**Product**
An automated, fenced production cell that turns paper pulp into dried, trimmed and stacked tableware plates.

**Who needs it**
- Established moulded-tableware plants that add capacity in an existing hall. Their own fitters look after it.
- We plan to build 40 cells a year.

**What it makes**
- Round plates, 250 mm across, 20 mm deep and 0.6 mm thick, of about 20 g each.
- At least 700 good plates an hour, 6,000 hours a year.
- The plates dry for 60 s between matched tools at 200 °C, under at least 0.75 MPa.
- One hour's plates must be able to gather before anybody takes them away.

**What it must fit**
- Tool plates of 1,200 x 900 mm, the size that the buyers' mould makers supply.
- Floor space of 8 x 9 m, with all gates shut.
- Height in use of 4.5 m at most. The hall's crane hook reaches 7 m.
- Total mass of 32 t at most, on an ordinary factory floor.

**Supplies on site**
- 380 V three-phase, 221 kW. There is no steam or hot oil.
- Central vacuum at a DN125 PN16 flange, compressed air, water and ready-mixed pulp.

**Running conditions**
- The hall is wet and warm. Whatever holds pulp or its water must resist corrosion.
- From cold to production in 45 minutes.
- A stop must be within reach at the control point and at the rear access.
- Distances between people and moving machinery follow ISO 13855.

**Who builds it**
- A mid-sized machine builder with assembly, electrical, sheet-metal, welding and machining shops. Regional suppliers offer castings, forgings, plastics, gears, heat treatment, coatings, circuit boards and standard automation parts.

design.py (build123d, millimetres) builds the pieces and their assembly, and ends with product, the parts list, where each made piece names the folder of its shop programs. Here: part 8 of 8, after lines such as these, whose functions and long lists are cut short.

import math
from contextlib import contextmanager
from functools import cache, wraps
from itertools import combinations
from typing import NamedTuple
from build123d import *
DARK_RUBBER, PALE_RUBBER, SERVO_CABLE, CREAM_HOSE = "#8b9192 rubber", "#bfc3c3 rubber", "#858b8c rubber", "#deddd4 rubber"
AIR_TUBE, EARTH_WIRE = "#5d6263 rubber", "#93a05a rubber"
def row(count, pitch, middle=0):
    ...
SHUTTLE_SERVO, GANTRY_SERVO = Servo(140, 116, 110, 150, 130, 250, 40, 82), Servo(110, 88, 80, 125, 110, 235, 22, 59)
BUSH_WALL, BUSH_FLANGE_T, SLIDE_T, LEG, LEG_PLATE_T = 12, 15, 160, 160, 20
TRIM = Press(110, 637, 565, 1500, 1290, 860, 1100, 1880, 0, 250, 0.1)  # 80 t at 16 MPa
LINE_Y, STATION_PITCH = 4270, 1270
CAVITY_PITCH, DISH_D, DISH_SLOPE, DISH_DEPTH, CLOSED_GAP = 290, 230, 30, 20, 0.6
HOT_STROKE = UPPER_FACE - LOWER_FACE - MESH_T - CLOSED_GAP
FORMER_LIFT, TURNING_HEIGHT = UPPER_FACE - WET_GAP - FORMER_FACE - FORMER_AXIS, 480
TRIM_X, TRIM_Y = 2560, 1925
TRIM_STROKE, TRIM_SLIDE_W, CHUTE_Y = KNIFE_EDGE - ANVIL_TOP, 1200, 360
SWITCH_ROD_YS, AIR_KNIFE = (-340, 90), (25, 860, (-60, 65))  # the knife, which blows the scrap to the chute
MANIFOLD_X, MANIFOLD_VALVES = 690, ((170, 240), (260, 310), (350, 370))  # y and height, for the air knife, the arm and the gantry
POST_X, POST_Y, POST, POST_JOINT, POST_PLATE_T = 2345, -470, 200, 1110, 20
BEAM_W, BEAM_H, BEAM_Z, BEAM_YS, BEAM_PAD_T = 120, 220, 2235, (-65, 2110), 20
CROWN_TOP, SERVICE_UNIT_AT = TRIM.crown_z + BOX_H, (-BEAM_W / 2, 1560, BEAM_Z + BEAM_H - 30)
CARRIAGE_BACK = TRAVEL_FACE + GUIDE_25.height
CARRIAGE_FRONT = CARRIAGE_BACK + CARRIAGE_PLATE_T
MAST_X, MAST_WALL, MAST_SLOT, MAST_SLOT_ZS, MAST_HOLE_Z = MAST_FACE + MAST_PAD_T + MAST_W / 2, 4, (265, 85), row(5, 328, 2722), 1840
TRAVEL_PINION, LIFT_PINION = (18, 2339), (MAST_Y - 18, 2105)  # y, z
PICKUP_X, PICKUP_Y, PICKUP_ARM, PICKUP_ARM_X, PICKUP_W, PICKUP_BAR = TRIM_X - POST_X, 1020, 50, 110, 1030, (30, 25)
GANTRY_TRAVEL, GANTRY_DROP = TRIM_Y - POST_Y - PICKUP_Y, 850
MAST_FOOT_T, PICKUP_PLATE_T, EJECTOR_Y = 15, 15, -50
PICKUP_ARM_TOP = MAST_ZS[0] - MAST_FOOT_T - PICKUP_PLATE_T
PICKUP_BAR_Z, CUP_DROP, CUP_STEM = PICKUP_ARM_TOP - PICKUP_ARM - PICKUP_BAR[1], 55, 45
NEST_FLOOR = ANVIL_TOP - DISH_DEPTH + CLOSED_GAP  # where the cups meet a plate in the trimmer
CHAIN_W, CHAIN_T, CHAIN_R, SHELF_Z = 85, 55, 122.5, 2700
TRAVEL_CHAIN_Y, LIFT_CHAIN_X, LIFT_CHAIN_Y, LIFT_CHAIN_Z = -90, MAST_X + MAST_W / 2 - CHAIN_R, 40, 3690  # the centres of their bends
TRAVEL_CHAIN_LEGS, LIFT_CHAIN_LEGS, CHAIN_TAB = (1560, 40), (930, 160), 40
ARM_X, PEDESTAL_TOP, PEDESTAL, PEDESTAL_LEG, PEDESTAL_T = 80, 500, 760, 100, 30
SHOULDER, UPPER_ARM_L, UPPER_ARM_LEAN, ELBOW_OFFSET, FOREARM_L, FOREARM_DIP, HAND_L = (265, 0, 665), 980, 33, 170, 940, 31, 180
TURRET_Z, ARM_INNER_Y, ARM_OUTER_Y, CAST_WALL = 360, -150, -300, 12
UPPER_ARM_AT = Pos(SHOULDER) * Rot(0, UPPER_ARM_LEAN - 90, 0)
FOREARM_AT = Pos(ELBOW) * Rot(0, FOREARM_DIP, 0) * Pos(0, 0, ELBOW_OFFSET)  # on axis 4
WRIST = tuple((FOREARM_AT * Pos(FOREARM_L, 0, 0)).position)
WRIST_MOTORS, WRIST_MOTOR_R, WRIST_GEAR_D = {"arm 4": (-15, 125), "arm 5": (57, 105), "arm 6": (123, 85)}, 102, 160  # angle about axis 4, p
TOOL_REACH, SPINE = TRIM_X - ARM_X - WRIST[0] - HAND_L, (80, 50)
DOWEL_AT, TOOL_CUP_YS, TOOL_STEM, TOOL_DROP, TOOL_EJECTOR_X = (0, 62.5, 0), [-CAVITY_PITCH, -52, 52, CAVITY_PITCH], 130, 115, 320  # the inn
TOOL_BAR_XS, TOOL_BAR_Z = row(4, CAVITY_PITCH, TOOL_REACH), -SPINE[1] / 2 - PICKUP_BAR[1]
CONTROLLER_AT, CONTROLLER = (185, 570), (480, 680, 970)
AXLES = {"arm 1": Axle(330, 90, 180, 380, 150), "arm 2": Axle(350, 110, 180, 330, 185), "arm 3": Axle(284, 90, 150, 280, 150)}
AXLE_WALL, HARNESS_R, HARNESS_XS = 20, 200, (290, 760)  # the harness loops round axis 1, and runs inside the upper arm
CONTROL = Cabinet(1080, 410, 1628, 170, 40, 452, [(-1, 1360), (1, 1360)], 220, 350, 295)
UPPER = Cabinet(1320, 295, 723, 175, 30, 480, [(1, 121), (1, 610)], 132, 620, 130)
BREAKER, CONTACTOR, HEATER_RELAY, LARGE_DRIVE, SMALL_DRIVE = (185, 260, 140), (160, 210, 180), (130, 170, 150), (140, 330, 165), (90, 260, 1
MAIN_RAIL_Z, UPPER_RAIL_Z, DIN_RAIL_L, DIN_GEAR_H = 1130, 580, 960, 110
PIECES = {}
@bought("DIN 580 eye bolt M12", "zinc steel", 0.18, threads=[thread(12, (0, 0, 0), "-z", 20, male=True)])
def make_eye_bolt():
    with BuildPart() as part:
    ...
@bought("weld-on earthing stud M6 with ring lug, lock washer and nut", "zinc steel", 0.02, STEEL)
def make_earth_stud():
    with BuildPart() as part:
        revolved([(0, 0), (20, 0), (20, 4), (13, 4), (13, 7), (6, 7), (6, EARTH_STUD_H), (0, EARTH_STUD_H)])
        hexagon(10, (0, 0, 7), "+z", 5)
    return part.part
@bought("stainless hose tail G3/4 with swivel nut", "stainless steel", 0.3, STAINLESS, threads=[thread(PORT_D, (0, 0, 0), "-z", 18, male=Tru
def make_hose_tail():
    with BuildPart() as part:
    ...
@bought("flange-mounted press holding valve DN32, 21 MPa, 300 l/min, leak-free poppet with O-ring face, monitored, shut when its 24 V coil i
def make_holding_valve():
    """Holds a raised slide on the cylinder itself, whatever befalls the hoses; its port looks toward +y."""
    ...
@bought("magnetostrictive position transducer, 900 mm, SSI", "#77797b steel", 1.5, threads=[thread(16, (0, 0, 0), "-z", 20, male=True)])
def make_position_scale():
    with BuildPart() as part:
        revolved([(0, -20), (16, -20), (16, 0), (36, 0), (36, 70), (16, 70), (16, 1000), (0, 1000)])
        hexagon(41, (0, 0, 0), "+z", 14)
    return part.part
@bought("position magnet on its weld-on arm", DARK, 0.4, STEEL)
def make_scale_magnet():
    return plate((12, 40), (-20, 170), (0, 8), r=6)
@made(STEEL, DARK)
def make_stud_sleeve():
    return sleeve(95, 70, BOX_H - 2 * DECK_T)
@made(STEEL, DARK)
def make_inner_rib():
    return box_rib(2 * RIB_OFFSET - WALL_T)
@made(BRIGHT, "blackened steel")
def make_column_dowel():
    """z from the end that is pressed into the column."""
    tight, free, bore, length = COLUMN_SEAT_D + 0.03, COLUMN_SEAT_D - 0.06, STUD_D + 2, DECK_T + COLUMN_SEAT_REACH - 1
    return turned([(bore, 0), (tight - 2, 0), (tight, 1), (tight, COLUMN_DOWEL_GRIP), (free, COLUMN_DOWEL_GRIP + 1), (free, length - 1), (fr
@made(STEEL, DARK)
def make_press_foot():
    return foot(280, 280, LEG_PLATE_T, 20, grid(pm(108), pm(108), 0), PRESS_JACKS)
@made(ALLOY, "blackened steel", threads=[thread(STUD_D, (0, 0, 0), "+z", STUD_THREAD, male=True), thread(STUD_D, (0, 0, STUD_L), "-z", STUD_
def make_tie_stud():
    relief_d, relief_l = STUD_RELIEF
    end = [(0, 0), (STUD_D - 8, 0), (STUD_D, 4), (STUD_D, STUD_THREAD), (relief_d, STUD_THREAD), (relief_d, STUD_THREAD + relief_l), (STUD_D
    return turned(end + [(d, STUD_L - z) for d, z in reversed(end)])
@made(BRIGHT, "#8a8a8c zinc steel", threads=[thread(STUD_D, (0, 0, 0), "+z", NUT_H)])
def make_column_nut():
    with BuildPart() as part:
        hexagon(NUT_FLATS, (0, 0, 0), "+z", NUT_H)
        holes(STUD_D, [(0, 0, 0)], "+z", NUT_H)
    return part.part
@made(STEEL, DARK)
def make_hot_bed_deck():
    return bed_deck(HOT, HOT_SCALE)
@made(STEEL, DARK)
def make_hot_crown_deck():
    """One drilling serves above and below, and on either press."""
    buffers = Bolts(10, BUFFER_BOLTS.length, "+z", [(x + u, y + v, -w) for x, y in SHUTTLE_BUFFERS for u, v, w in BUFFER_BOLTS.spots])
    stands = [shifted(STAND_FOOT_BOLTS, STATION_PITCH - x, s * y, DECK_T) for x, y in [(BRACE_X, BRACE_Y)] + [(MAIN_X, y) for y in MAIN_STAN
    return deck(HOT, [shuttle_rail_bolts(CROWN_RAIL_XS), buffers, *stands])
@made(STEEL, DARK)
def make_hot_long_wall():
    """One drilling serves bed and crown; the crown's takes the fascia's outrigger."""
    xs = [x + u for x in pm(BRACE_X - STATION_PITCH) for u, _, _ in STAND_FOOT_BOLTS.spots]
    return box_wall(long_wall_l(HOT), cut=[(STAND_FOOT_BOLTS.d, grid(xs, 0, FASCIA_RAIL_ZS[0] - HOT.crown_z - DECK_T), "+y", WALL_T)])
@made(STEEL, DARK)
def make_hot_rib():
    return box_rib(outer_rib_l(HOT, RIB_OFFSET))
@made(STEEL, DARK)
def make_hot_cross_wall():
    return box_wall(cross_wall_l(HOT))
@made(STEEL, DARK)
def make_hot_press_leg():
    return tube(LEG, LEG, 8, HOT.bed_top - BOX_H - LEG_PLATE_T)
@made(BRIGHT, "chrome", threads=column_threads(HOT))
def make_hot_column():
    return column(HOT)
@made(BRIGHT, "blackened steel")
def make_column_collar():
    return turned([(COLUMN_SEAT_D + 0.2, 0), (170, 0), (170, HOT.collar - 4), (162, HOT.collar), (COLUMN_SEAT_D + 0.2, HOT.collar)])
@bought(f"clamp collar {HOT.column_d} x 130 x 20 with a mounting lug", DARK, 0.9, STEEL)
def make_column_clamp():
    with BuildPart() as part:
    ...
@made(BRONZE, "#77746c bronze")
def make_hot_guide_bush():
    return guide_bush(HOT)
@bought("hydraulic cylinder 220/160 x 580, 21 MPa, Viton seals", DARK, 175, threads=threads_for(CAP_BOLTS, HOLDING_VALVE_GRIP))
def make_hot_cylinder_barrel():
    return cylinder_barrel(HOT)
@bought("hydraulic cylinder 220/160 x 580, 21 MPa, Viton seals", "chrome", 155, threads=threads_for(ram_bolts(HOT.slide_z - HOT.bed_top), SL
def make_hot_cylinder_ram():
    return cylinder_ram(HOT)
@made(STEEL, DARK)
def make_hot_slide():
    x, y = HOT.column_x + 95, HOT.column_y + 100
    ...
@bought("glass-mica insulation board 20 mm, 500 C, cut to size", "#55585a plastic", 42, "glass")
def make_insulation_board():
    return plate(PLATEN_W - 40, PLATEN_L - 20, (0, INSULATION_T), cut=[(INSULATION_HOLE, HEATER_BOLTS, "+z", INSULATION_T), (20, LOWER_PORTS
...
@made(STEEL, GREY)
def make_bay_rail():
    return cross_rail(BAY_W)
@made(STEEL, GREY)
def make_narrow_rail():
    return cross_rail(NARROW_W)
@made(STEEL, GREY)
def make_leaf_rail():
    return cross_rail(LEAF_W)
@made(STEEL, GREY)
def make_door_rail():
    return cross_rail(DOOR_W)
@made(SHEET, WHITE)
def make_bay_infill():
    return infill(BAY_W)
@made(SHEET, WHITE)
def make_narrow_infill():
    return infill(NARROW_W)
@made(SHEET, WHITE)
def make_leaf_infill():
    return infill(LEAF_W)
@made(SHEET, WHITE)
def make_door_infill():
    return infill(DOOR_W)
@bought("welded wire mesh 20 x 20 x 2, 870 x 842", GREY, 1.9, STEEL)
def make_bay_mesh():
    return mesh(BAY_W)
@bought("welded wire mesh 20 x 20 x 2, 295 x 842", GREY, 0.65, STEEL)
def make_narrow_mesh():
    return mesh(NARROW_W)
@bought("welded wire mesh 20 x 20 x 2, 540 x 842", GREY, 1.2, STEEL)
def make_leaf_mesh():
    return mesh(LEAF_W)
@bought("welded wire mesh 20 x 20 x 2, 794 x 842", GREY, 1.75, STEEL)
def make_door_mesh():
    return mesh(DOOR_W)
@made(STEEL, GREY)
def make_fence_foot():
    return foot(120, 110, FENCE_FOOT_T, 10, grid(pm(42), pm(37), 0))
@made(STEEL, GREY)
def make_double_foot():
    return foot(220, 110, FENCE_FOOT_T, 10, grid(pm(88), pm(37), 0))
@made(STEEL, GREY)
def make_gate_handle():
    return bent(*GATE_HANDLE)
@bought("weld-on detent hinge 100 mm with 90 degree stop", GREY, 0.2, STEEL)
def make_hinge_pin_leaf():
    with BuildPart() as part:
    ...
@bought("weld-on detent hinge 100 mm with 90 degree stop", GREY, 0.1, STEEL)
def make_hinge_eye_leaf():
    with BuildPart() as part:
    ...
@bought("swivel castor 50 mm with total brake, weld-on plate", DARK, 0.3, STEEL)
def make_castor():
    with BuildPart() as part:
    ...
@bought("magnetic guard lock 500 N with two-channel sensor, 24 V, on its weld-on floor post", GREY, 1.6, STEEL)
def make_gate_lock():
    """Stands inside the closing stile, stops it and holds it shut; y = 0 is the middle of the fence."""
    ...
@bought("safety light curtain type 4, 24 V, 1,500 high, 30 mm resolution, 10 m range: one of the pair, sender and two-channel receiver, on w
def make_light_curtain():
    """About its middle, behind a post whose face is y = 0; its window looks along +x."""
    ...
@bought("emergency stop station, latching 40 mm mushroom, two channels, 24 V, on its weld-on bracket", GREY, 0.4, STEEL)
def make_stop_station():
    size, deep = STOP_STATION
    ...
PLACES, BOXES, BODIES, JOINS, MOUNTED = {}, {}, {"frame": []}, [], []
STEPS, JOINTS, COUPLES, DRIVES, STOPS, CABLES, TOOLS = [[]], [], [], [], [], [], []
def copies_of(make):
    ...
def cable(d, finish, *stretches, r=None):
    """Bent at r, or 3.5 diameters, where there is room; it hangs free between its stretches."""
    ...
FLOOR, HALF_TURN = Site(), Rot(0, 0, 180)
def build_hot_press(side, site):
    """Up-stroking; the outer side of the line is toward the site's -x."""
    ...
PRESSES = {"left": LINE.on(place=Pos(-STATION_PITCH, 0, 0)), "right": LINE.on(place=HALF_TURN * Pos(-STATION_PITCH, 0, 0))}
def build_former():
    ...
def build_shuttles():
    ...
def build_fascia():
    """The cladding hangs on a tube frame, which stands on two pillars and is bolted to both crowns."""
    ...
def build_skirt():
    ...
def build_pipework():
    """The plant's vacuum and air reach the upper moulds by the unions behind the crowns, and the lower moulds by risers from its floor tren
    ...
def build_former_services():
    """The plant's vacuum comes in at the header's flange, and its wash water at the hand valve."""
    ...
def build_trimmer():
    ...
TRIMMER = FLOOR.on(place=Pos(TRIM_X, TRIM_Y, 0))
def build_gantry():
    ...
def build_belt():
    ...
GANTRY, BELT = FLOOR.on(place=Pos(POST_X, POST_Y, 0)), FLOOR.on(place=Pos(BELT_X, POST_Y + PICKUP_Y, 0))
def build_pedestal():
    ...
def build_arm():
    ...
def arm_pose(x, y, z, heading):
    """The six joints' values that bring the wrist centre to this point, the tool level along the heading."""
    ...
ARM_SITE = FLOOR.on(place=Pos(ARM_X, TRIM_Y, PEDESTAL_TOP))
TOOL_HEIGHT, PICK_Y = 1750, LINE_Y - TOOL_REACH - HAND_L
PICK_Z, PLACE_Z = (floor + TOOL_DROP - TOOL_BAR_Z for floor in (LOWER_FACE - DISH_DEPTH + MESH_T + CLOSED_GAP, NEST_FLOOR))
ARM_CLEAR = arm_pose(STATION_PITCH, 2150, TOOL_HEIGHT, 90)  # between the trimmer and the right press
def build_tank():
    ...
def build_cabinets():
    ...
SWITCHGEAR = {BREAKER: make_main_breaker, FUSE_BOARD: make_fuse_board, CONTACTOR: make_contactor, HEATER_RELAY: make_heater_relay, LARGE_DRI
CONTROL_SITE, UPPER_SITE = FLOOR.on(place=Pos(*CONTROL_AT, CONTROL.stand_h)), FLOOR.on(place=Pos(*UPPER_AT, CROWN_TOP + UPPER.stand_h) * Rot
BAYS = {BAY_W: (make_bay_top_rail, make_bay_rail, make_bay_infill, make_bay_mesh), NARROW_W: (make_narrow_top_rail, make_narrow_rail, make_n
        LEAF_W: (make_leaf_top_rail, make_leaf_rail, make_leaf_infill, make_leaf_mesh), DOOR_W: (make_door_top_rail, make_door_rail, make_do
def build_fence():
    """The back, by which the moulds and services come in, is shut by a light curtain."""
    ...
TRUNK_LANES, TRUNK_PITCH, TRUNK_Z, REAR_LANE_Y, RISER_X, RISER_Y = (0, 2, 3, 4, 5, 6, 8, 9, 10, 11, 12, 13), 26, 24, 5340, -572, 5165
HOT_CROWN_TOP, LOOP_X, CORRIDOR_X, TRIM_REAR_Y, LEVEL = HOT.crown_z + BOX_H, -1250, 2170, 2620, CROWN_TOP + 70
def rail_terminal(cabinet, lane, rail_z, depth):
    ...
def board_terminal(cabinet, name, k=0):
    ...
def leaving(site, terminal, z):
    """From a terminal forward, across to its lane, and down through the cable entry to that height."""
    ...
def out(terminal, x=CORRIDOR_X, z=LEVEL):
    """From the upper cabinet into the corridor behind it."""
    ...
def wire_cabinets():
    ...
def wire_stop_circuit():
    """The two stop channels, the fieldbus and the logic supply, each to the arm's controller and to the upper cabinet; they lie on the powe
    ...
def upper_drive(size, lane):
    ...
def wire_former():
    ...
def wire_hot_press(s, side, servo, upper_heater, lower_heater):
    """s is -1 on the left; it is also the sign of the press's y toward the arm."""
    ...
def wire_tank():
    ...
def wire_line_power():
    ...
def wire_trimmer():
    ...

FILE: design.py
def pipe_air():
    """The plant's air comes up behind the trimmer to the manifold, and goes on to the air knife, the arm and the gantry."""
    z, rear, outlets = CROWN_TOP + 85, TRIM_REAR_Y - TRIM_Y, []
    cable(22, AIR_TUBE, TRIMMER.via((570, rear + 25, 0), (570, rear + 25, z), (740, rear - 30, z), (740, 480, z), (MANIFOLD_X, 440, z), (MANIFOLD_X, 400, z)))
    for (y, h), x in zip(MANIFOLD_VALVES, (500, 520, 540)):
        z = CROWN_TOP + h
        outlets.append([TRIMMER.point(*corner) for corner in ((MANIFOLD_X - 22, y, z - 55), (x, y, z - 55), (x, y, CROWN_TOP + 10), (x, rear, CROWN_TOP + 10))])
        cable(6, PALE_RUBBER, FLOOR.via(*out(board_terminal(UPPER, "upper")), (CORRIDOR_X, TRIM_REAR_Y, LEVEL)),
              TRIMMER.via((400, rear, LEVEL), (480, rear, LEVEL), (480, y, LEVEL), (480, y, z - 15), (MANIFOLD_X - 22, y, z - 15)))
    x, z = TRIM_SLIDE_W / 2 + AIR_KNIFE[0] / 2, TRIM.slide_z + SLIDE_T + 45
    cable(16, AIR_TUBE, FLOOR.via(*outlets[0], TRIMMER.point(330, rear, 1900), TRIMMER.point(330, rear, 1150)),
          TRIMMER.on("trimming ram").via((480, rear, 1150), (480, rear, z), (480, 485, z), (x, 485, z), (x, AIR_KNIFE[1] / 2, z)))
    cable(12, AIR_TUBE, FLOOR.via(*outlets[1], (*outlets[1][-1][:2], 60), (ARM_X + 600, TRIM_REAR_Y + 30, 60), (ARM_X + 600, TRIM_Y - 550, 14), (ARM_X - 70, TRIM_Y - 550, 14),
                                  ARM_SITE.point(-70, -550, 140), ARM_SITE.point(-70, -400, 140)))
    x, y, z = GANTRY.point(*(Vector(SERVICE_UNIT_AT) + (-105, 125, 225)))
    cable(12, AIR_TUBE, FLOOR.via(*outlets[2], (CORRIDOR_X - 15, TRIM_REAR_Y, CROWN_TOP + 10), (CORRIDOR_X - 15, y + 60, CROWN_TOP + 10), (x, y + 60, LEVEL + 60), (x, y + 60, z), (x, y, z)))


def wire_gantry():
    carriage, mast, inner = GANTRY.on("gantry travel"), GANTRY.on("gantry lift"), CHAIN_R - CHAIN_T / 2
    low, high, mouth = SHELF_Z - CHAIN_R - inner, SHELF_Z - CHAIN_R + inner, TRAVEL_CHAIN_Y + TRAVEL_CHAIN_LEGS[0]

    def from_cabinet(terminal, near, x, y):
        return out(terminal, near) + [(near, y, LEVEL), (near, y, low), (POST_X + x, y, low)]

    def through_chain(corners, x, *onward):
        return (FLOOR.via(*corners, GANTRY.point(x, mouth, low), GANTRY.point(x, GANTRY_TRAVEL / 2, low)),
                carriage.via((x, TRAVEL_CHAIN_Y, low), (x, TRAVEL_CHAIN_Y - inner, low), (x, TRAVEL_CHAIN_Y - inner, high), *onward))

    socket, reach, front, under = GANTRY_SERVO.gear_l + 0.64 * GANTRY_SERVO.motor_l, 0.62 * GANTRY_SERVO.motor, CARRIAGE_FRONT + 20, BEAM_Z - 60
    x, (y, z) = CARRIAGE_FRONT + socket, TRAVEL_PINION
    cable(14, SERVO_CABLE, *through_chain(from_cabinet(upper_drive(SMALL_DRIVE, 12), CORRIDOR_X, -8, 1330), -8, (-8, -3, high), (70, -3, 2600), (front, -3, 2600), (front + 10, -55, 2480), (front + 10, -55, under),
                                          (x, y, under), (x, y, z - reach)), r=inner)
    x, (y, z) = CARRIAGE_BACK - socket, LIFT_PINION
    cable(14, SERVO_CABLE, *through_chain(from_cabinet(upper_drive(SMALL_DRIVE, 14), CORRIDOR_X - 25, -24, 1300), -24, (-24, 13, high), (70, 13, 2600), (front, 13, 2600), (front + 5, 112, 2500), (front + 5, 112, under),
                                          (-100, 112, under), (x, y - 90, z + 165), (x, y, z + 165), (x, y, z + reach)), r=inner)
    up, down, table, (x, y, z) = LIFT_CHAIN_X - inner, LIFT_CHAIN_X + inner, PICKUP_ARM_TOP + PICKUP_PLATE_T + 25, SERVICE_UNIT_AT
    air = [GANTRY.point(*corner) for corner in ((x - 55, y - 128, z + 155), (x - 55, y - 128, z + 195), (8, y - 60, z + 195), (8, y + 60, z + 195), (8, y + 60, low))]
    for d, finish, corners, x, y in ((12, DARK_RUBBER, from_cabinet(rail_terminal(UPPER, 10, UPPER_RAIL_Z, 90), CORRIDOR_X + 25, 24, 1360), 24, LIFT_CHAIN_Y - 6), (10, AIR_TUBE, air, 8, LIFT_CHAIN_Y + 6)):
        cable(d, finish, *through_chain(corners, x, (x, -25, high), (up, y, high), (up, y, LIFT_CHAIN_Z - GANTRY_DROP / 2)),
              mast.via((up, y, LIFT_CHAIN_Z), (up, y, LIFT_CHAIN_Z + inner), (down, y, LIFT_CHAIN_Z + inner), (down, y, LIFT_CHAIN_Z - 220), (down + x - 24, 135, LIFT_CHAIN_Z - 400),
                       (down + x - 24, 135, table + 50), (down + x - 24, 110, table), (down + x - 24, EJECTOR_Y + 94, table)), r=inner)
    pairs, top, stem = [(y, s) for y in row(3, CAVITY_PITCH, PICKUP_Y) for s in (-1, 1)], PICKUP_ARM_TOP + 4, PICKUP_BAR_Z + CUP_STEM
    for (y, s), start, lane in zip(pairs, row(6, 32, EJECTOR_Y)[::-1], row(6, 7, PICKUP_X + PICKUP_ARM_X + 8)):
        for x in (PICKUP_X + s * CAVITY_PITCH / 2, PICKUP_X + s * 1.5 * CAVITY_PITCH):
            cable(6, AIR_TUBE, mast.via((MAST_X + 32, start, table), (lane, start, table), (lane, 400, table), (lane, 470, top), (lane, y, top), (x, y, top), (x, y, stem)))

def wire_arm():
    x, y = CONTROLLER_AT[0], CONTROLLER_AT[1] + CONTROLLER[1] / 2
    feed = leaving(CONTROL_SITE, rail_terminal(CONTROL, 15, MAIN_RAIL_Z, 75), TRUNK_Z)
    cable(20, DARK_RUBBER, FLOOR.via(*feed, (feed[-1][0], 465, TRUNK_Z), (-400, 465, TRUNK_Z), (-400, y + 200, TRUNK_Z), (x - 70, y + 200, 220), (x - 70, y, 220)))
    turret, upper, elbow = ARM_SITE.on("arm 1"), ARM_SITE.on("arm 2", UPPER_ARM_AT), ARM_SITE.on("arm 3", FOREARM_AT)
    loop_z, top, inside = TURRET_Z + 28, TURRET_Z + AXLES["arm 1"].h + AXLE_WALL, ARM_INNER_Y - 62
    loop = [(HARNESS_R * math.cos(t), HARNESS_R * math.sin(t), loop_z) for t in map(math.radians, (-120, -150))]
    cable(20, SERVO_CABLE, FLOOR.via((x + 70, y, 220), (x + 70, y + 200, 220), (ARM_X + 70, TRIM_Y - 550, 220), ARM_SITE.point(70, -550, 140), ARM_SITE.point(70, -300, 140), ARM_SITE.point(0, -HARNESS_R + 20, 200),
                                     ARM_SITE.point(0, -HARNESS_R, loop_z), ARM_SITE.point(*loop[0])), turret.via(loop[1], (-HARNESS_R, 0, loop_z), (-HARNESS_R, 0, top + 60)), r=60)
    branch = [(-HARNESS_R, 0, top + 60), (-HARNESS_R, 0, top + 150)]
    waist, shoulder = AXLES["arm 1"], AXLES["arm 2"]
    waist_z, shoulder_y = top + 0.64 * waist.motor_l, ARM_INNER_Y + shoulder.h + AXLE_WALL + 0.64 * shoulder.motor_l
    cable(12, SERVO_CABLE, turret.via(*branch, (-150, -170, waist_z), (0, -170, waist_z), (0, -0.62 * waist.motor, waist_z)))
    cable(12, SERVO_CABLE, turret.via(*branch, (-130, shoulder_y, top + 150), (SHOULDER[0], shoulder_y, top + 380), (SHOULDER[0], shoulder_y, SHOULDER[2] + 0.62 * shoulder.motor)))
    junction = (-205, -60, -120)
    cable(20, SERVO_CABLE, turret.via(*branch, (-130, -60, top + 420), (60, -90, top + 440)),
          upper.via((HARNESS_XS[0], -90, 0), (HARNESS_XS[0], inside, 0), (HARNESS_XS[1], inside, 0), (HARNESS_XS[1], -90, 0)), elbow.via((junction[0] + 10, junction[1], junction[2] - 100), junction))
    elbow_y = ARM_INNER_Y + AXLES["arm 3"].h + AXLE_WALL + 0.64 * AXLES["arm 3"].motor_l
    cable(10, SERVO_CABLE, elbow.via(junction, (-130, elbow_y, -305), (0, elbow_y, -305), (0, elbow_y, -ELBOW_OFFSET - 0.62 * AXLES["arm 3"].motor)))
    for name in WRIST_MOTORS:
        end = wrist_motor_spot(name, 70 - 240)
        cable(10, SERVO_CABLE, elbow.via(junction, (junction[0], *end[1:]), end))
    tool, bank, stem = ARM_SITE.on("arm 6", Pos(WRIST) * Pos(HAND_L, 0, 0)), SPINE[1] / 2 + PICKUP_PLATE_T + 25, TOOL_BAR_Z + TOOL_STEM
    cable(12, DARK_RUBBER, elbow.via(junction, (-100, -170, 60), (300, -160, 20)), ARM_SITE.on("arm 4", FOREARM_AT).via((520, 0, -95), (780, 0, -95)),  # air and signals in one sleeve
          tool.via((30, 0, -100), (90, 0, -100), (130, -70, -30), (130, -70, bank), (170, 0, bank), (TOOL_EJECTOR_X - 94, 0, bank)))
    for x, start, lane in zip(TOOL_BAR_XS, row(4, 32, TOOL_EJECTOR_X), row(4, 8)):
        cable(6, AIR_TUBE, tool.via((start, lane, bank + 17), (start, lane, stem + 20), (x, lane, stem + 20)))
        for y in TOOL_CUP_YS[2:]:
            cable(6, AIR_TUBE, tool.via((x, -y, stem), (x, -y, stem + 20), (x, y, stem + 20), (x, y, stem)))


if __name__ == "__main__":
    build_former()
    crowns = {side: build_hot_press(side, site) for side, site in PRESSES.items()}
    build_shuttles()
    build_fascia()
    build_pipework()
    build_former_services()
    build_skirt()
    build_trimmer()
    build_gantry()
    build_belt()
    build_pedestal()
    build_arm()
    build_tank()
    build_cabinets()
    build_fence()
    wire_cabinets()
    wire_stop_circuit()
    wire_former()
    wire_hot_press(-1, "left", 10, 6, 3)
    wire_hot_press(1, "right", 13, 9, 12)
    wire_tank()
    wire_line_power()
    wire_trimmer()
    pipe_air()
    wire_gantry()
    wire_arm()

    assembly = Compound(children=[
        *PLACES["Upright foot"],  # Upright foot
        *PLACES["Cap screw M20x75"],  # Cap screw M20x75
        *PLACES["Former upright"],  # Former upright
        *PLACES["Long sill"],  # Long sill
        *PLACES["Cross sill"],  # Cross sill
        *PLACES["Lift rail pad"],  # Lift rail pad
        *PLACES["Vat trough"],  # Vat trough
        *PLACES["Vat front"],  # Vat front
        *PLACES["Vat back"],  # Vat back
        *PLACES["Jet pipe"],  # Jet pipe
        *PLACES["Vat overflow"],  # Vat overflow
        *PLACES["Tank feed"],  # Tank feed
        *PLACES["Pulp flange"],  # Pulp flange
        *PLACES["Feed valve"],  # Feed valve
        *PLACES["Level switch"],  # Level switch
        *PLACES["Vat weir"],  # Vat weir
        *PLACES["Lift rail"],  # Lift rail
        *PLACES["Cap screw M8x30"],  # Cap screw M8x30
        *PLACES["Lift stop"],  # Lift stop
        *PLACES["Cap screw M8x50"],  # Cap screw M8x50
        *PLACES["Suction box rim"],  # Suction box rim
        *PLACES["Siphon duct"],  # Siphon duct
        *PLACES["Suction box rib"],  # Suction box rib
        *PLACES["Suction box"],  # Suction box
        *PLACES["Suction box end"],  # Suction box end
        *PLACES["Mould seal"],  # Mould seal
        *PLACES["Forming mould"],  # Forming mould
        *PLACES["Cap screw M12x40"],  # Cap screw M12x40
        *PLACES["Insert pin"],  # Insert pin
        *PLACES["Forming insert"],  # Forming insert
        *PLACES["Forming screen"],  # Forming screen
        *PLACES["Deckle plate"],  # Deckle plate
        *PLACES["Countersunk screw M6x20"],  # Countersunk screw M6x20
        *PLACES["Trunnion o ring"],  # Trunnion o ring
        *PLACES["Vacuum trunnion"],  # Vacuum trunnion
        *PLACES["Yoke beam"],  # Yoke beam
        *PLACES["Nut bracket"],  # Nut bracket
        *PLACES["Nut gusset"],  # Nut gusset
        *PLACES["Bearing housing"],  # Bearing housing
        *PLACES["Trunnion seal"],  # Trunnion seal
        *PLACES["Lift block"],  # Lift block
        *PLACES["Trunnion bearing outer"],  # Trunnion bearing outer
        *PLACES["Trunnion bearing inner"],  # Trunnion bearing inner
        *PLACES["Rotary union"],  # Rotary union
        *PLACES["Rotary union rotor"],  # Rotary union rotor
        *PLACES["Cap screw M16x40"],  # Cap screw M16x40
        *PLACES["Drive trunnion"],  # Drive trunnion
        *PLACES["Turn drive"],  # Turn drive
        *PLACES["Turn drive hub"],  # Turn drive hub
        *PLACES["Yoke tie"],  # Yoke tie
        *PLACES["Cap screw M10x65"],  # Cap screw M10x65
        *PLACES["Rail deck"],  # Rail deck
        *PLACES["Shuttle rail pad"],  # Shuttle rail pad
        *PLACES["Hot cross wall"],  # Hot cross wall
        *PLACES["Front jack deck"],  # Front jack deck
        *PLACES["Rear jack deck"],  # Rear jack deck
        *PLACES["Ball screw"],  # Ball screw
        *PLACES["Ball nut"],  # Ball nut
        *PLACES["Jack case"],  # Jack case
        *PLACES["Jack output"],  # Jack output
        *PLACES["Jack input"],  # Jack input
        *PLACES["Hoist gearmotor"],  # Hoist gearmotor
        *PLACES["Hoist hub"],  # Hoist hub
        *PLACES["Sprocket"],  # Sprocket
        *PLACES["Cross chain"],  # Cross chain
        *PLACES["Line shaft"],  # Line shaft
        *PLACES["Drive shaft"],  # Drive shaft
        *PLACES["Splash wall"],  # Splash wall
        *PLACES["Spray bar"],  # Spray bar
        *PLACES["Button screw M6x12"],  # Button screw M6x12
        *PLACES["Spray header"],  # Spray header
        *PLACES["Spray header cap"],  # Spray header cap
        *PLACES["Earth stud"],  # Earth stud
        *PLACES["Press foot"],  # Press foot
        *PLACES["Hot press leg"],  # Hot press leg
        *PLACES["Hot bed deck"],  # Hot bed deck
        *PLACES["Stud sleeve"],  # Stud sleeve
        *PLACES["Inner rib"],  # Inner rib
        *PLACES["Hot long wall"],  # Hot long wall
        *PLACES["Hot cylinder barrel"],  # Hot cylinder barrel
        *PLACES["Hot cylinder ram"],  # Hot cylinder ram
        *PLACES["Holding valve"],  # Holding valve
        *PLACES["Cap screw M12x55"],  # Cap screw M12x55
        *PLACES["Column collar"],  # Column collar
        *PLACES["Hot column"],  # Hot column
        *PLACES["Column dowel"],  # Column dowel
        *PLACES["Tie stud"],  # Tie stud
        *PLACES["Column nut"],  # Column nut
        *PLACES["Hot slide"],  # Hot slide
        *PLACES["Cap screw M16x180"],  # Cap screw M16x180
        *PLACES["Hot guide bush"],  # Hot guide bush
        *PLACES["Cap screw M10x40"],  # Cap screw M10x40
        *PLACES["Position scale"],  # Position scale
        *PLACES["Scale magnet"],  # Scale magnet
        *PLACES["Hose tail"],  # Hose tail
        *PLACES["Insulation board"],  # Insulation board
        *PLACES["Heating plate"],  # Heating plate
        *PLACES["Disc spring"],  # Disc spring
        *PLACES["Floating bush"],  # Floating bush
        *PLACES["Heater bank"],  # Heater bank
        *PLACES["Lower mould"],  # Lower mould
        *PLACES["Mould pin"],  # Mould pin
        *PLACES["Mould liner"],  # Mould liner
        *PLACES["Side tray"],  # Side tray
        *PLACES["Cap screw M10x30"],  # Cap screw M10x30
        *PLACES["Column clamp"],  # Column clamp
        *PLACES["Hot crown deck"],  # Hot crown deck
        *PLACES["Hot rib"],  # Hot rib
        *PLACES["Shuttle rail"],  # Shuttle rail
        *PLACES["Shuttle buffer"],  # Shuttle buffer
        *PLACES["Backing plate"],  # Backing plate
        *PLACES["Carriage spacer"],  # Carriage spacer
        *PLACES["Heat shield"],  # Heat shield
        *PLACES["Shuttle plate"],  # Shuttle plate
        *PLACES["Shuttle block"],  # Shuttle block
        *PLACES["Shoulder screw"],  # Shoulder screw
        *PLACES["Shuttle rack pad"],  # Shuttle rack pad
        *PLACES["Shuttle rack"],  # Shuttle rack
        *PLACES["Upper heating plate"],  # Upper heating plate
        *PLACES["Upper mould"],  # Upper mould
        *PLACES["Mould core"],  # Mould core
        *PLACES["Hose tray flange"],  # Hose tray flange
        *PLACES["Hose tray"],  # Hose tray
        *PLACES["Hose saddle"],  # Hose saddle
        *PLACES["Shuttle servo"],  # Shuttle servo
        *PLACES["Shuttle servo shaft"],  # Shuttle servo shaft
        *PLACES["Shuttle pinion"],  # Shuttle pinion
        *PLACES["Pipe foot"],  # Pipe foot
        *PLACES["Pillar pipe"],  # Pillar pipe
        *PLACES["Pillar flange"],  # Pillar flange
        *PLACES["Pillar head"],  # Pillar head
        *PLACES["Stand foot"],  # Stand foot
        *PLACES["Panel rail"],  # Panel rail
        *PLACES["Fascia corner rail"],  # Fascia corner rail
        *PLACES["Fascia end rail"],  # Fascia end rail
        *PLACES["Fascia stud"],  # Fascia stud
        *PLACES["Lower outrigger"],  # Lower outrigger
        *PLACES["Pillar stay"],  # Pillar stay
        *PLACES["Upper outrigger"],  # Upper outrigger
        *PLACES["Fascia brace"],  # Fascia brace
        *PLACES["Brace mast"],  # Brace mast
        *PLACES["Fascia panel"],  # Fascia panel
        *PLACES["Middle fascia panel"],  # Middle fascia panel
        *PLACES["Fascia corner"],  # Fascia corner
        *PLACES["Name plate"],  # Name plate
        *PLACES["Button screw M4x8"],  # Button screw M4x8
        *PLACES["Button screw M6x20"],  # Button screw M6x20
        *PLACES["Nut M6"],  # Nut M6
        *PLACES["Main stand"],  # Main stand
        *PLACES["Air main"],  # Air main
        *PLACES["Air valve"],  # Air valve
        *PLACES["Air union"],  # Air union
        *PLACES["Vacuum main"],  # Vacuum main
        *PLACES["Vacuum valve"],  # Vacuum valve
        *PLACES["Vacuum union"],  # Vacuum union
        *PLACES["Riser"],  # Riser
        *PLACES["Bent riser"],  # Bent riser
        *PLACES["Header stand"],  # Header stand
        *PLACES["Vacuum header"],  # Vacuum header
        *PLACES["Header flange"],  # Header flange
        *PLACES["Header cap"],  # Header cap
        *PLACES["Blow off tee"],  # Blow off tee
        *PLACES["Water pipe"],  # Water pipe
        *PLACES["Water valve"],  # Water valve
        *PLACES["Wash valve"],  # Wash valve
        *PLACES["Fence foot"],  # Fence foot
        *PLACES["Skirt post"],  # Skirt post
        *PLACES["Skirt panel"],  # Skirt panel
        *PLACES["Trim press leg"],  # Trim press leg
        *PLACES["Trim bed deck"],  # Trim bed deck
        *PLACES["Trim cross wall"],  # Trim cross wall
        *PLACES["Trim bed long wall"],  # Trim bed long wall
        *PLACES["Trim cylinder barrel"],  # Trim cylinder barrel
        *PLACES["Trim cylinder ram"],  # Trim cylinder ram
        *PLACES["Trim column"],  # Trim column
        *PLACES["Trim slide"],  # Trim slide
        *PLACES["Trim guide bush"],  # Trim guide bush
        *PLACES["Switch rod"],  # Switch rod
        *PLACES["Limit switch"],  # Limit switch
        *PLACES["Set screw"],  # Set screw
        *PLACES["Chute cheek"],  # Chute cheek
        *PLACES["Scrap chute"],  # Scrap chute
        *PLACES["Die dowel"],  # Die dowel
        *PLACES["Die bolster"],  # Die bolster
        *PLACES["Anvil plate"],  # Anvil plate
        *PLACES["Air knife"],  # Air knife
        *PLACES["Trim crown floor"],  # Trim crown floor
        *PLACES["Trim crown rib"],  # Trim crown rib
        *PLACES["Trim crown roof"],  # Trim crown roof
        *PLACES["Trim crown long wall"],  # Trim crown long wall
        *PLACES["Trim crown side wall"],  # Trim crown side wall
        *PLACES["Knife plate"],  # Knife plate
        *PLACES["Kiss block"],  # Kiss block
        *PLACES["Ring knife"],  # Ring knife
        *PLACES["Air manifold"],  # Air manifold
        *PLACES["Drip pan"],  # Drip pan
        *PLACES["Skid"],  # Skid
        *PLACES["Oil tank"],  # Oil tank
        *PLACES["Oil tank end"],  # Oil tank end
        *PLACES["Oil tank lid"],  # Oil tank lid
        *PLACES["Dip tube"],  # Dip tube
        *PLACES["Cleaning port"],  # Cleaning port
        *PLACES["Lifting hook"],  # Lifting hook
        *PLACES["Oil cooler"],  # Oil cooler
        *PLACES["Pump motor"],  # Pump motor
        *PLACES["Oil pump"],  # Oil pump
        *PLACES["Valve block"],  # Valve block
        *PLACES["Oil filler"],  # Oil filler
        *PLACES["Post base"],  # Post base
        *PLACES["Lower post"],  # Lower post
        *PLACES["Lower post flange"],  # Lower post flange
        *PLACES["Upper post flange"],  # Upper post flange
        *PLACES["Upper post"],  # Upper post
        *PLACES["Post cap"],  # Post cap
        *PLACES["Beam seat"],  # Beam seat
        *PLACES["Gantry beam"],  # Gantry beam
        *PLACES["Beam foot"],  # Beam foot
        *PLACES["Beam pad"],  # Beam pad
        *PLACES["Beam cap"],  # Beam cap
        *PLACES["Air service unit"],  # Air service unit
        *PLACES["Travel rail"],  # Travel rail
        *PLACES["Cap screw M6x25"],  # Cap screw M6x25
        *PLACES["Travel rack"],  # Travel rack
        *PLACES["Carriage plate"],  # Carriage plate
        *PLACES["Gantry block"],  # Gantry block
        *PLACES["Cap screw M6x35"],  # Cap screw M6x35
        *PLACES["Gantry stop"],  # Gantry stop
        *PLACES["Gantry servo"],  # Gantry servo
        *PLACES["Gantry servo shaft"],  # Gantry servo shaft
        *PLACES["Gantry pinion"],  # Gantry pinion
        *PLACES["Mast"],  # Mast
        *PLACES["Mast back"],  # Mast back
        *PLACES["Mast pad"],  # Mast pad
        *PLACES["Mast foot"],  # Mast foot
        *PLACES["Mast rail"],  # Mast rail
        *PLACES["Mast rack"],  # Mast rack
        *PLACES["Chain hanger"],  # Chain hanger
        *PLACES["Pickup plate"],  # Pickup plate
        *PLACES["Pickup arm"],  # Pickup arm
        *PLACES["Pickup tie"],  # Pickup tie
        *PLACES["Pickup bar"],  # Pickup bar
        *PLACES["Pickup side"],  # Pickup side
        *PLACES["Pickup cup"],  # Pickup cup
        *PLACES["Ejector bank"],  # Ejector bank
        *PLACES["Travel chain run"],  # Travel chain run
        *PLACES["Travel chain bend"],  # Travel chain bend
        *PLACES["Chain shelf"],  # Chain shelf
        *PLACES["Chain bracket"],  # Chain bracket
        *PLACES["Chain upstand"],  # Chain upstand
        *PLACES["Junction box"],  # Junction box
        *PLACES["Lift chain run"],  # Lift chain run
        *PLACES["Lift chain bend"],  # Lift chain bend
        *PLACES["Castor"],  # Castor
        *PLACES["Belt leg"],  # Belt leg
        *PLACES["Belt cross tube"],  # Belt cross tube
        *PLACES["Roller tube"],  # Roller tube
        *PLACES["Roller stub"],  # Roller stub
        *PLACES["Roller drive stub"],  # Roller drive stub
        *PLACES["Slider bed"],  # Slider bed
        *PLACES["Belt side"],  # Belt side
        *PLACES["Take up lug"],  # Take up lug
        *PLACES["Stack eye"],  # Stack eye
        *PLACES["Flange bearing"],  # Flange bearing
        *PLACES["Flange bearing ring"],  # Flange bearing ring
        *PLACES["Belt gearmotor"],  # Belt gearmotor
        *PLACES["Belt gearmotor hub"],  # Belt gearmotor hub
        *PLACES["Nut M10"],  # Nut M10
        *PLACES["Belt"],  # Belt
        *PLACES["Pedestal leg"],  # Pedestal leg
        *PLACES["Pedestal rail"],  # Pedestal rail
        *PLACES["Pedestal top"],  # Pedestal top
        *PLACES["Arm base"],  # Arm base
        *PLACES["Arm turret"],  # Arm turret
        *PLACES["Upper arm"],  # Upper arm
        *PLACES["Elbow housing"],  # Elbow housing
        *PLACES["Forearm"],  # Forearm
        *PLACES["Shoulder cover"],  # Shoulder cover
        *PLACES["Elbow cover"],  # Elbow cover
        *PLACES["Wrist housing"],  # Wrist housing
        *PLACES["Tool flange"],  # Tool flange
        *PLACES["Waist reducer"],  # Waist reducer
        *PLACES["Waist reducer flange"],  # Waist reducer flange
        *PLACES["Waist motor"],  # Waist motor
        *PLACES["Waist rotor"],  # Waist rotor
        *PLACES["Shoulder reducer"],  # Shoulder reducer
        *PLACES["Shoulder reducer flange"],  # Shoulder reducer flange
        *PLACES["Shoulder motor"],  # Shoulder motor
        *PLACES["Shoulder rotor"],  # Shoulder rotor
        *PLACES["Elbow reducer"],  # Elbow reducer
        *PLACES["Elbow reducer flange"],  # Elbow reducer flange
        *PLACES["Elbow motor"],  # Elbow motor
        *PLACES["Elbow rotor"],  # Elbow rotor
        *PLACES["Roll reducer"],  # Roll reducer
        *PLACES["Pitch shaft"],  # Pitch shaft
        *PLACES["Flange shaft"],  # Flange shaft
        *PLACES["Wrist motor"],  # Wrist motor
        *PLACES["Roll rotor"],  # Roll rotor
        *PLACES["Pitch rotor"],  # Pitch rotor
        *PLACES["Flange rotor"],  # Flange rotor
        *PLACES["Tool adapter"],  # Tool adapter
        *PLACES["Tool spine"],  # Tool spine
        *PLACES["Tool bar"],  # Tool bar
        *PLACES["Ejector pad"],  # Ejector pad
        *PLACES["Tool dowel"],  # Tool dowel
        *PLACES["Tool cup"],  # Tool cup
        *PLACES["Arm controller"],  # Arm controller
        *PLACES["Pulp pump"],  # Pulp pump
        *PLACES["Stand leg"],  # Stand leg
        *PLACES["Stand rail"],  # Stand rail
        *PLACES["Guard post"],  # Guard post
        *PLACES["Guard rail"],  # Guard rail
        *PLACES["Step post"],  # Step post
        *PLACES["Step rail"],  # Step rail
        *PLACES["Tank shell"],  # Tank shell
        *PLACES["Tank outlet"],  # Tank outlet
        *PLACES["Tank front"],  # Tank front
        *PLACES["Dosing valve"],  # Dosing valve
        *PLACES["Tank back"],  # Tank back
        *PLACES["Tank lid"],  # Tank lid
        *PLACES["Lid handle"],  # Lid handle
        *PLACES["Tank hatch"],  # Tank hatch
        *PLACES["Control foot"],  # Control foot
        *PLACES["Control stand leg"],  # Control stand leg
        *PLACES["Control stand rail"],  # Control stand rail
        *PLACES["Control stand tie"],  # Control stand tie
        *PLACES["Control floor"],  # Control floor
        *PLACES["Control shell"],  # Control shell
        *PLACES["Gear plate bearer"],  # Gear plate bearer
        *PLACES["Eye bar"],  # Eye bar
        *PLACES["Control roof"],  # Control roof
        *PLACES["Cable entry"],  # Cable entry
        *PLACES["Filter fan"],  # Filter fan
        *PLACES["Eye bolt"],  # Eye bolt
        *PLACES["Control gear plate"],  # Control gear plate
        *PLACES["Standoff"],  # Standoff
        *PLACES["Main breaker"],  # Main breaker
        *PLACES["Contactor"],  # Contactor
        *PLACES["Fuse board"],  # Fuse board
        *PLACES["Heater relay"],  # Heater relay
        *PLACES["Large drive"],  # Large drive
        *PLACES["Small drive"],  # Small drive
        *PLACES["Din rail"],  # Din rail
        *PLACES["Plc"],  # Plc
        *PLACES["Control breaker"],  # Control breaker
        *PLACES["Safety relay"],  # Safety relay
        *PLACES["Branch breakers"],  # Branch breakers
        *PLACES["Power supply"],  # Power supply
        *PLACES["Earth block"],  # Earth block
        *PLACES["Valve board"],  # Valve board
        *PLACES["Cap screw M3x8"],  # Cap screw M3x8
        *PLACES["Door hinge arm"],  # Door hinge arm
        *PLACES["Door hinge eye"],  # Door hinge eye
        *PLACES["Control door"],  # Control door
        *PLACES["Cabinet lock"],  # Cabinet lock
        *PLACES["Lock handle"],  # Lock handle
        *PLACES["Lock cam"],  # Lock cam
        *PLACES["Touch screen"],  # Touch screen
        *PLACES["Push button"],  # Push button
        *PLACES["Button nut"],  # Button nut
        *PLACES["Stop button"],  # Stop button
        *PLACES["Upper stand rail"],  # Upper stand rail
        *PLACES["Upper stand leg"],  # Upper stand leg
        *PLACES["Upper stand tie"],  # Upper stand tie
        *PLACES["Upper floor"],  # Upper floor
        *PLACES["Upper shell"],  # Upper shell
        *PLACES["Upper roof"],  # Upper roof
        *PLACES["Nut M12"],  # Nut M12
        *PLACES["Upper gear plate"],  # Upper gear plate
        *PLACES["Remote io"],  # Remote io
        *PLACES["Upper mullion"],  # Upper mullion
        *PLACES["Upper door"],  # Upper door
        *PLACES["Floor duct"],  # Floor duct
        *PLACES["Fence post"],  # Fence post
        *PLACES["Narrow rail"],  # Narrow rail
        *PLACES["Narrow top rail"],  # Narrow top rail
        *PLACES["Narrow infill"],  # Narrow infill
        *PLACES["Narrow mesh"],  # Narrow mesh
        *PLACES["Bay rail"],  # Bay rail
        *PLACES["Bay top rail"],  # Bay top rail
        *PLACES["Bay infill"],  # Bay infill
        *PLACES["Bay mesh"],  # Bay mesh
        *PLACES["Gate jamb"],  # Gate jamb
        *PLACES["Double foot"],  # Double foot
        *PLACES["Corner top rail"],  # Corner top rail
        *PLACES["Light curtain"],  # Light curtain
        *PLACES["Stop station"],  # Stop station
        *PLACES["Gate lock"],  # Gate lock
        *PLACES["Hinge stile"],  # Hinge stile
        *PLACES["Castor stile"],  # Castor stile
        *PLACES["Leaf rail"],  # Leaf rail
        *PLACES["Leaf top rail"],  # Leaf top rail
        *PLACES["Leaf infill"],  # Leaf infill
        *PLACES["Leaf mesh"],  # Leaf mesh
        *PLACES["Gate handle"],  # Gate handle
        *PLACES["Hinge pin leaf"],  # Hinge pin leaf
        *PLACES["Hinge eye leaf"],  # Hinge eye leaf
        *PLACES["Door rail"],  # Door rail
        *PLACES["Door top rail"],  # Door top rail
        *PLACES["Door infill"],  # Door infill
        *PLACES["Door mesh"],  # Door mesh
    ])

    # Rails
    #   380 V three-phase, 340 A: from the plant, through the 400 A main breaker and two safety contactors in series, to the fuse board. Its ways: four heater relays (45 kW, 68 A;
    #   80 A fuses, 25 mm2), two large drives (35 A, 6 mm2), three small drives (20 A, 2.5 mm2) and the branch breakers (80 A, 25 mm2).
    #   380 V branches, behind the contactors and their own breakers: upper cabinet 40 A, the arm's drives 25 A, pulp pump and line cooler fan 6 A.
    #   380 V logic, 6 A, from the control breaker ahead of the contactors: both 24 V supplies and the arm controller's logic.
    #   24 V, 20 A in each cabinet: PLC or remote I/O, touch panel, safety relay, fans, brakes, sensors, gate locks and light curtain; through the safety relay, the valve boards (5 A fuse, 0.4 A a valve).
    #   Earth: from the plant's cable to the control cabinet's stud and block, and from the two blocks to studs on both cases, their doors, former, tank, trimmer and belt.
    # Loads, their drivers and cables (a servo's one cable carries power, earth, brake and encoder)
    #   Hoist 11 kW and line pump 7.5 kW: large drives, lanes 2 and 5. Former turn 4 kW and shuttles 3 kW: small drives, lanes 8, 10 and 13.
    #   Heater banks with their thermocouples and thermal fuses: heater relays, lanes 3 and 12 (lower), 6 and 9 (upper, tied along the hose loops).
    #   Hot press scales, both level switches and the line's proportional valves: PLC, lane 4. Pulp pump and line cooler fan: motor starters, lane 11.
    #   First valve board: the upper moulds' four valves and the former's three. Second: the lower moulds' six, the dosing valve, and on one channel the line's dump valve and both holding valves. Both by lane 0.
    #   Upper cabinet, fed by lane 14: trimmer pump (large drive), gantry travel, gantry lift and belt (small drives), cooler fan (starter),
    #   valve block, holding valve and air manifold (valve board), scale, limit switches, stack eye and ejector bank (remote I/O).
    #   Arm: its own controller, fed by lane 15; one harness goes through the base and the upper arm to all six motors and the tool.
    #   Stop button, two stop stations, eight gate locks and the light curtain: two channels into the safety relay, lane 7. It drops both contactors, its five drives' torque and the valve boards,
    #   and by the second row of lanes the arm's stop input and the upper cabinet's safety relay, which does the same there. The holding valves then shut. Reset is on the cabinet's door.
    #   Fieldbus: from the PLC to its drives, and by the second row of lanes to the arm's controller and the remote I/O, and from that to the upper drives.
    product = {
        "name": "Pulp moulding cell", "yearly": 40, "pieces": {name: PIECES[name] for name in PLACES}, "bodies": BODIES, "joins": JOINS, "joints": JOINTS, "stops": STOPS,
        "couples": COUPLES, "drives": DRIVES, "tools": TOOLS, "cables": CABLES, "order": STEPS[0], "stands": False, "mounted": MOUNTED,
        "show": [{"move": move, "seconds": 0.5} for move in (
            {**arm_pose(ARM_X + WRIST[0], TRIM_Y, PLACE_Z, 0), "former lift": TURNING_HEIGHT / 2, "right press": HOT_STROKE, "belt": -180},
            {**arm_pose(1600, TRIM_Y, 1630, 0), "former lift": TURNING_HEIGHT},
            {**arm_pose(1100, TRIM_Y, 1640, 0), "former turn": 90, "left shuttle": STATION_PITCH},
            {**arm_pose(620, TRIM_Y, 1650, 0), "former turn": 180},
            {**arm_pose(520, 2240, TOOL_HEIGHT, 48), "former lift": FORMER_LIFT},
            {**ARM_CLEAR, "former lift": TURNING_HEIGHT, "right press": 0},
            {**arm_pose(STATION_PITCH, 2800, TOOL_HEIGHT, 90), "former turn": 0, "left shuttle": 0, "trimming ram": TRIM_STROKE},
            {**arm_pose(STATION_PITCH, PICK_Y, TOOL_HEIGHT, 90), "former lift": 0, "left press": HOT_STROKE, "trimming ram": 0},
            {**arm_pose(STATION_PITCH, PICK_Y, PICK_Z, 90), "gantry travel": GANTRY_TRAVEL},
            {**arm_pose(STATION_PITCH, PICK_Y, TOOL_HEIGHT, 90), "gantry lift": round(NEST_FLOOR - PICKUP_BAR_Z + CUP_DROP)},
            {**arm_pose(STATION_PITCH, 2800, TOOL_HEIGHT, 90), "right shuttle": STATION_PITCH, "gantry lift": 0},
            {**ARM_CLEAR, "gantry travel": 0},
            {"gantry lift": 40 - GANTRY_DROP, "belt": -360})],
        "spec": {"grams": 28_000_000,
                 "volts": 380, "watts": 221_000, "hot": {name: 220 for name in copies_of(make_heater_bank)}},
    }
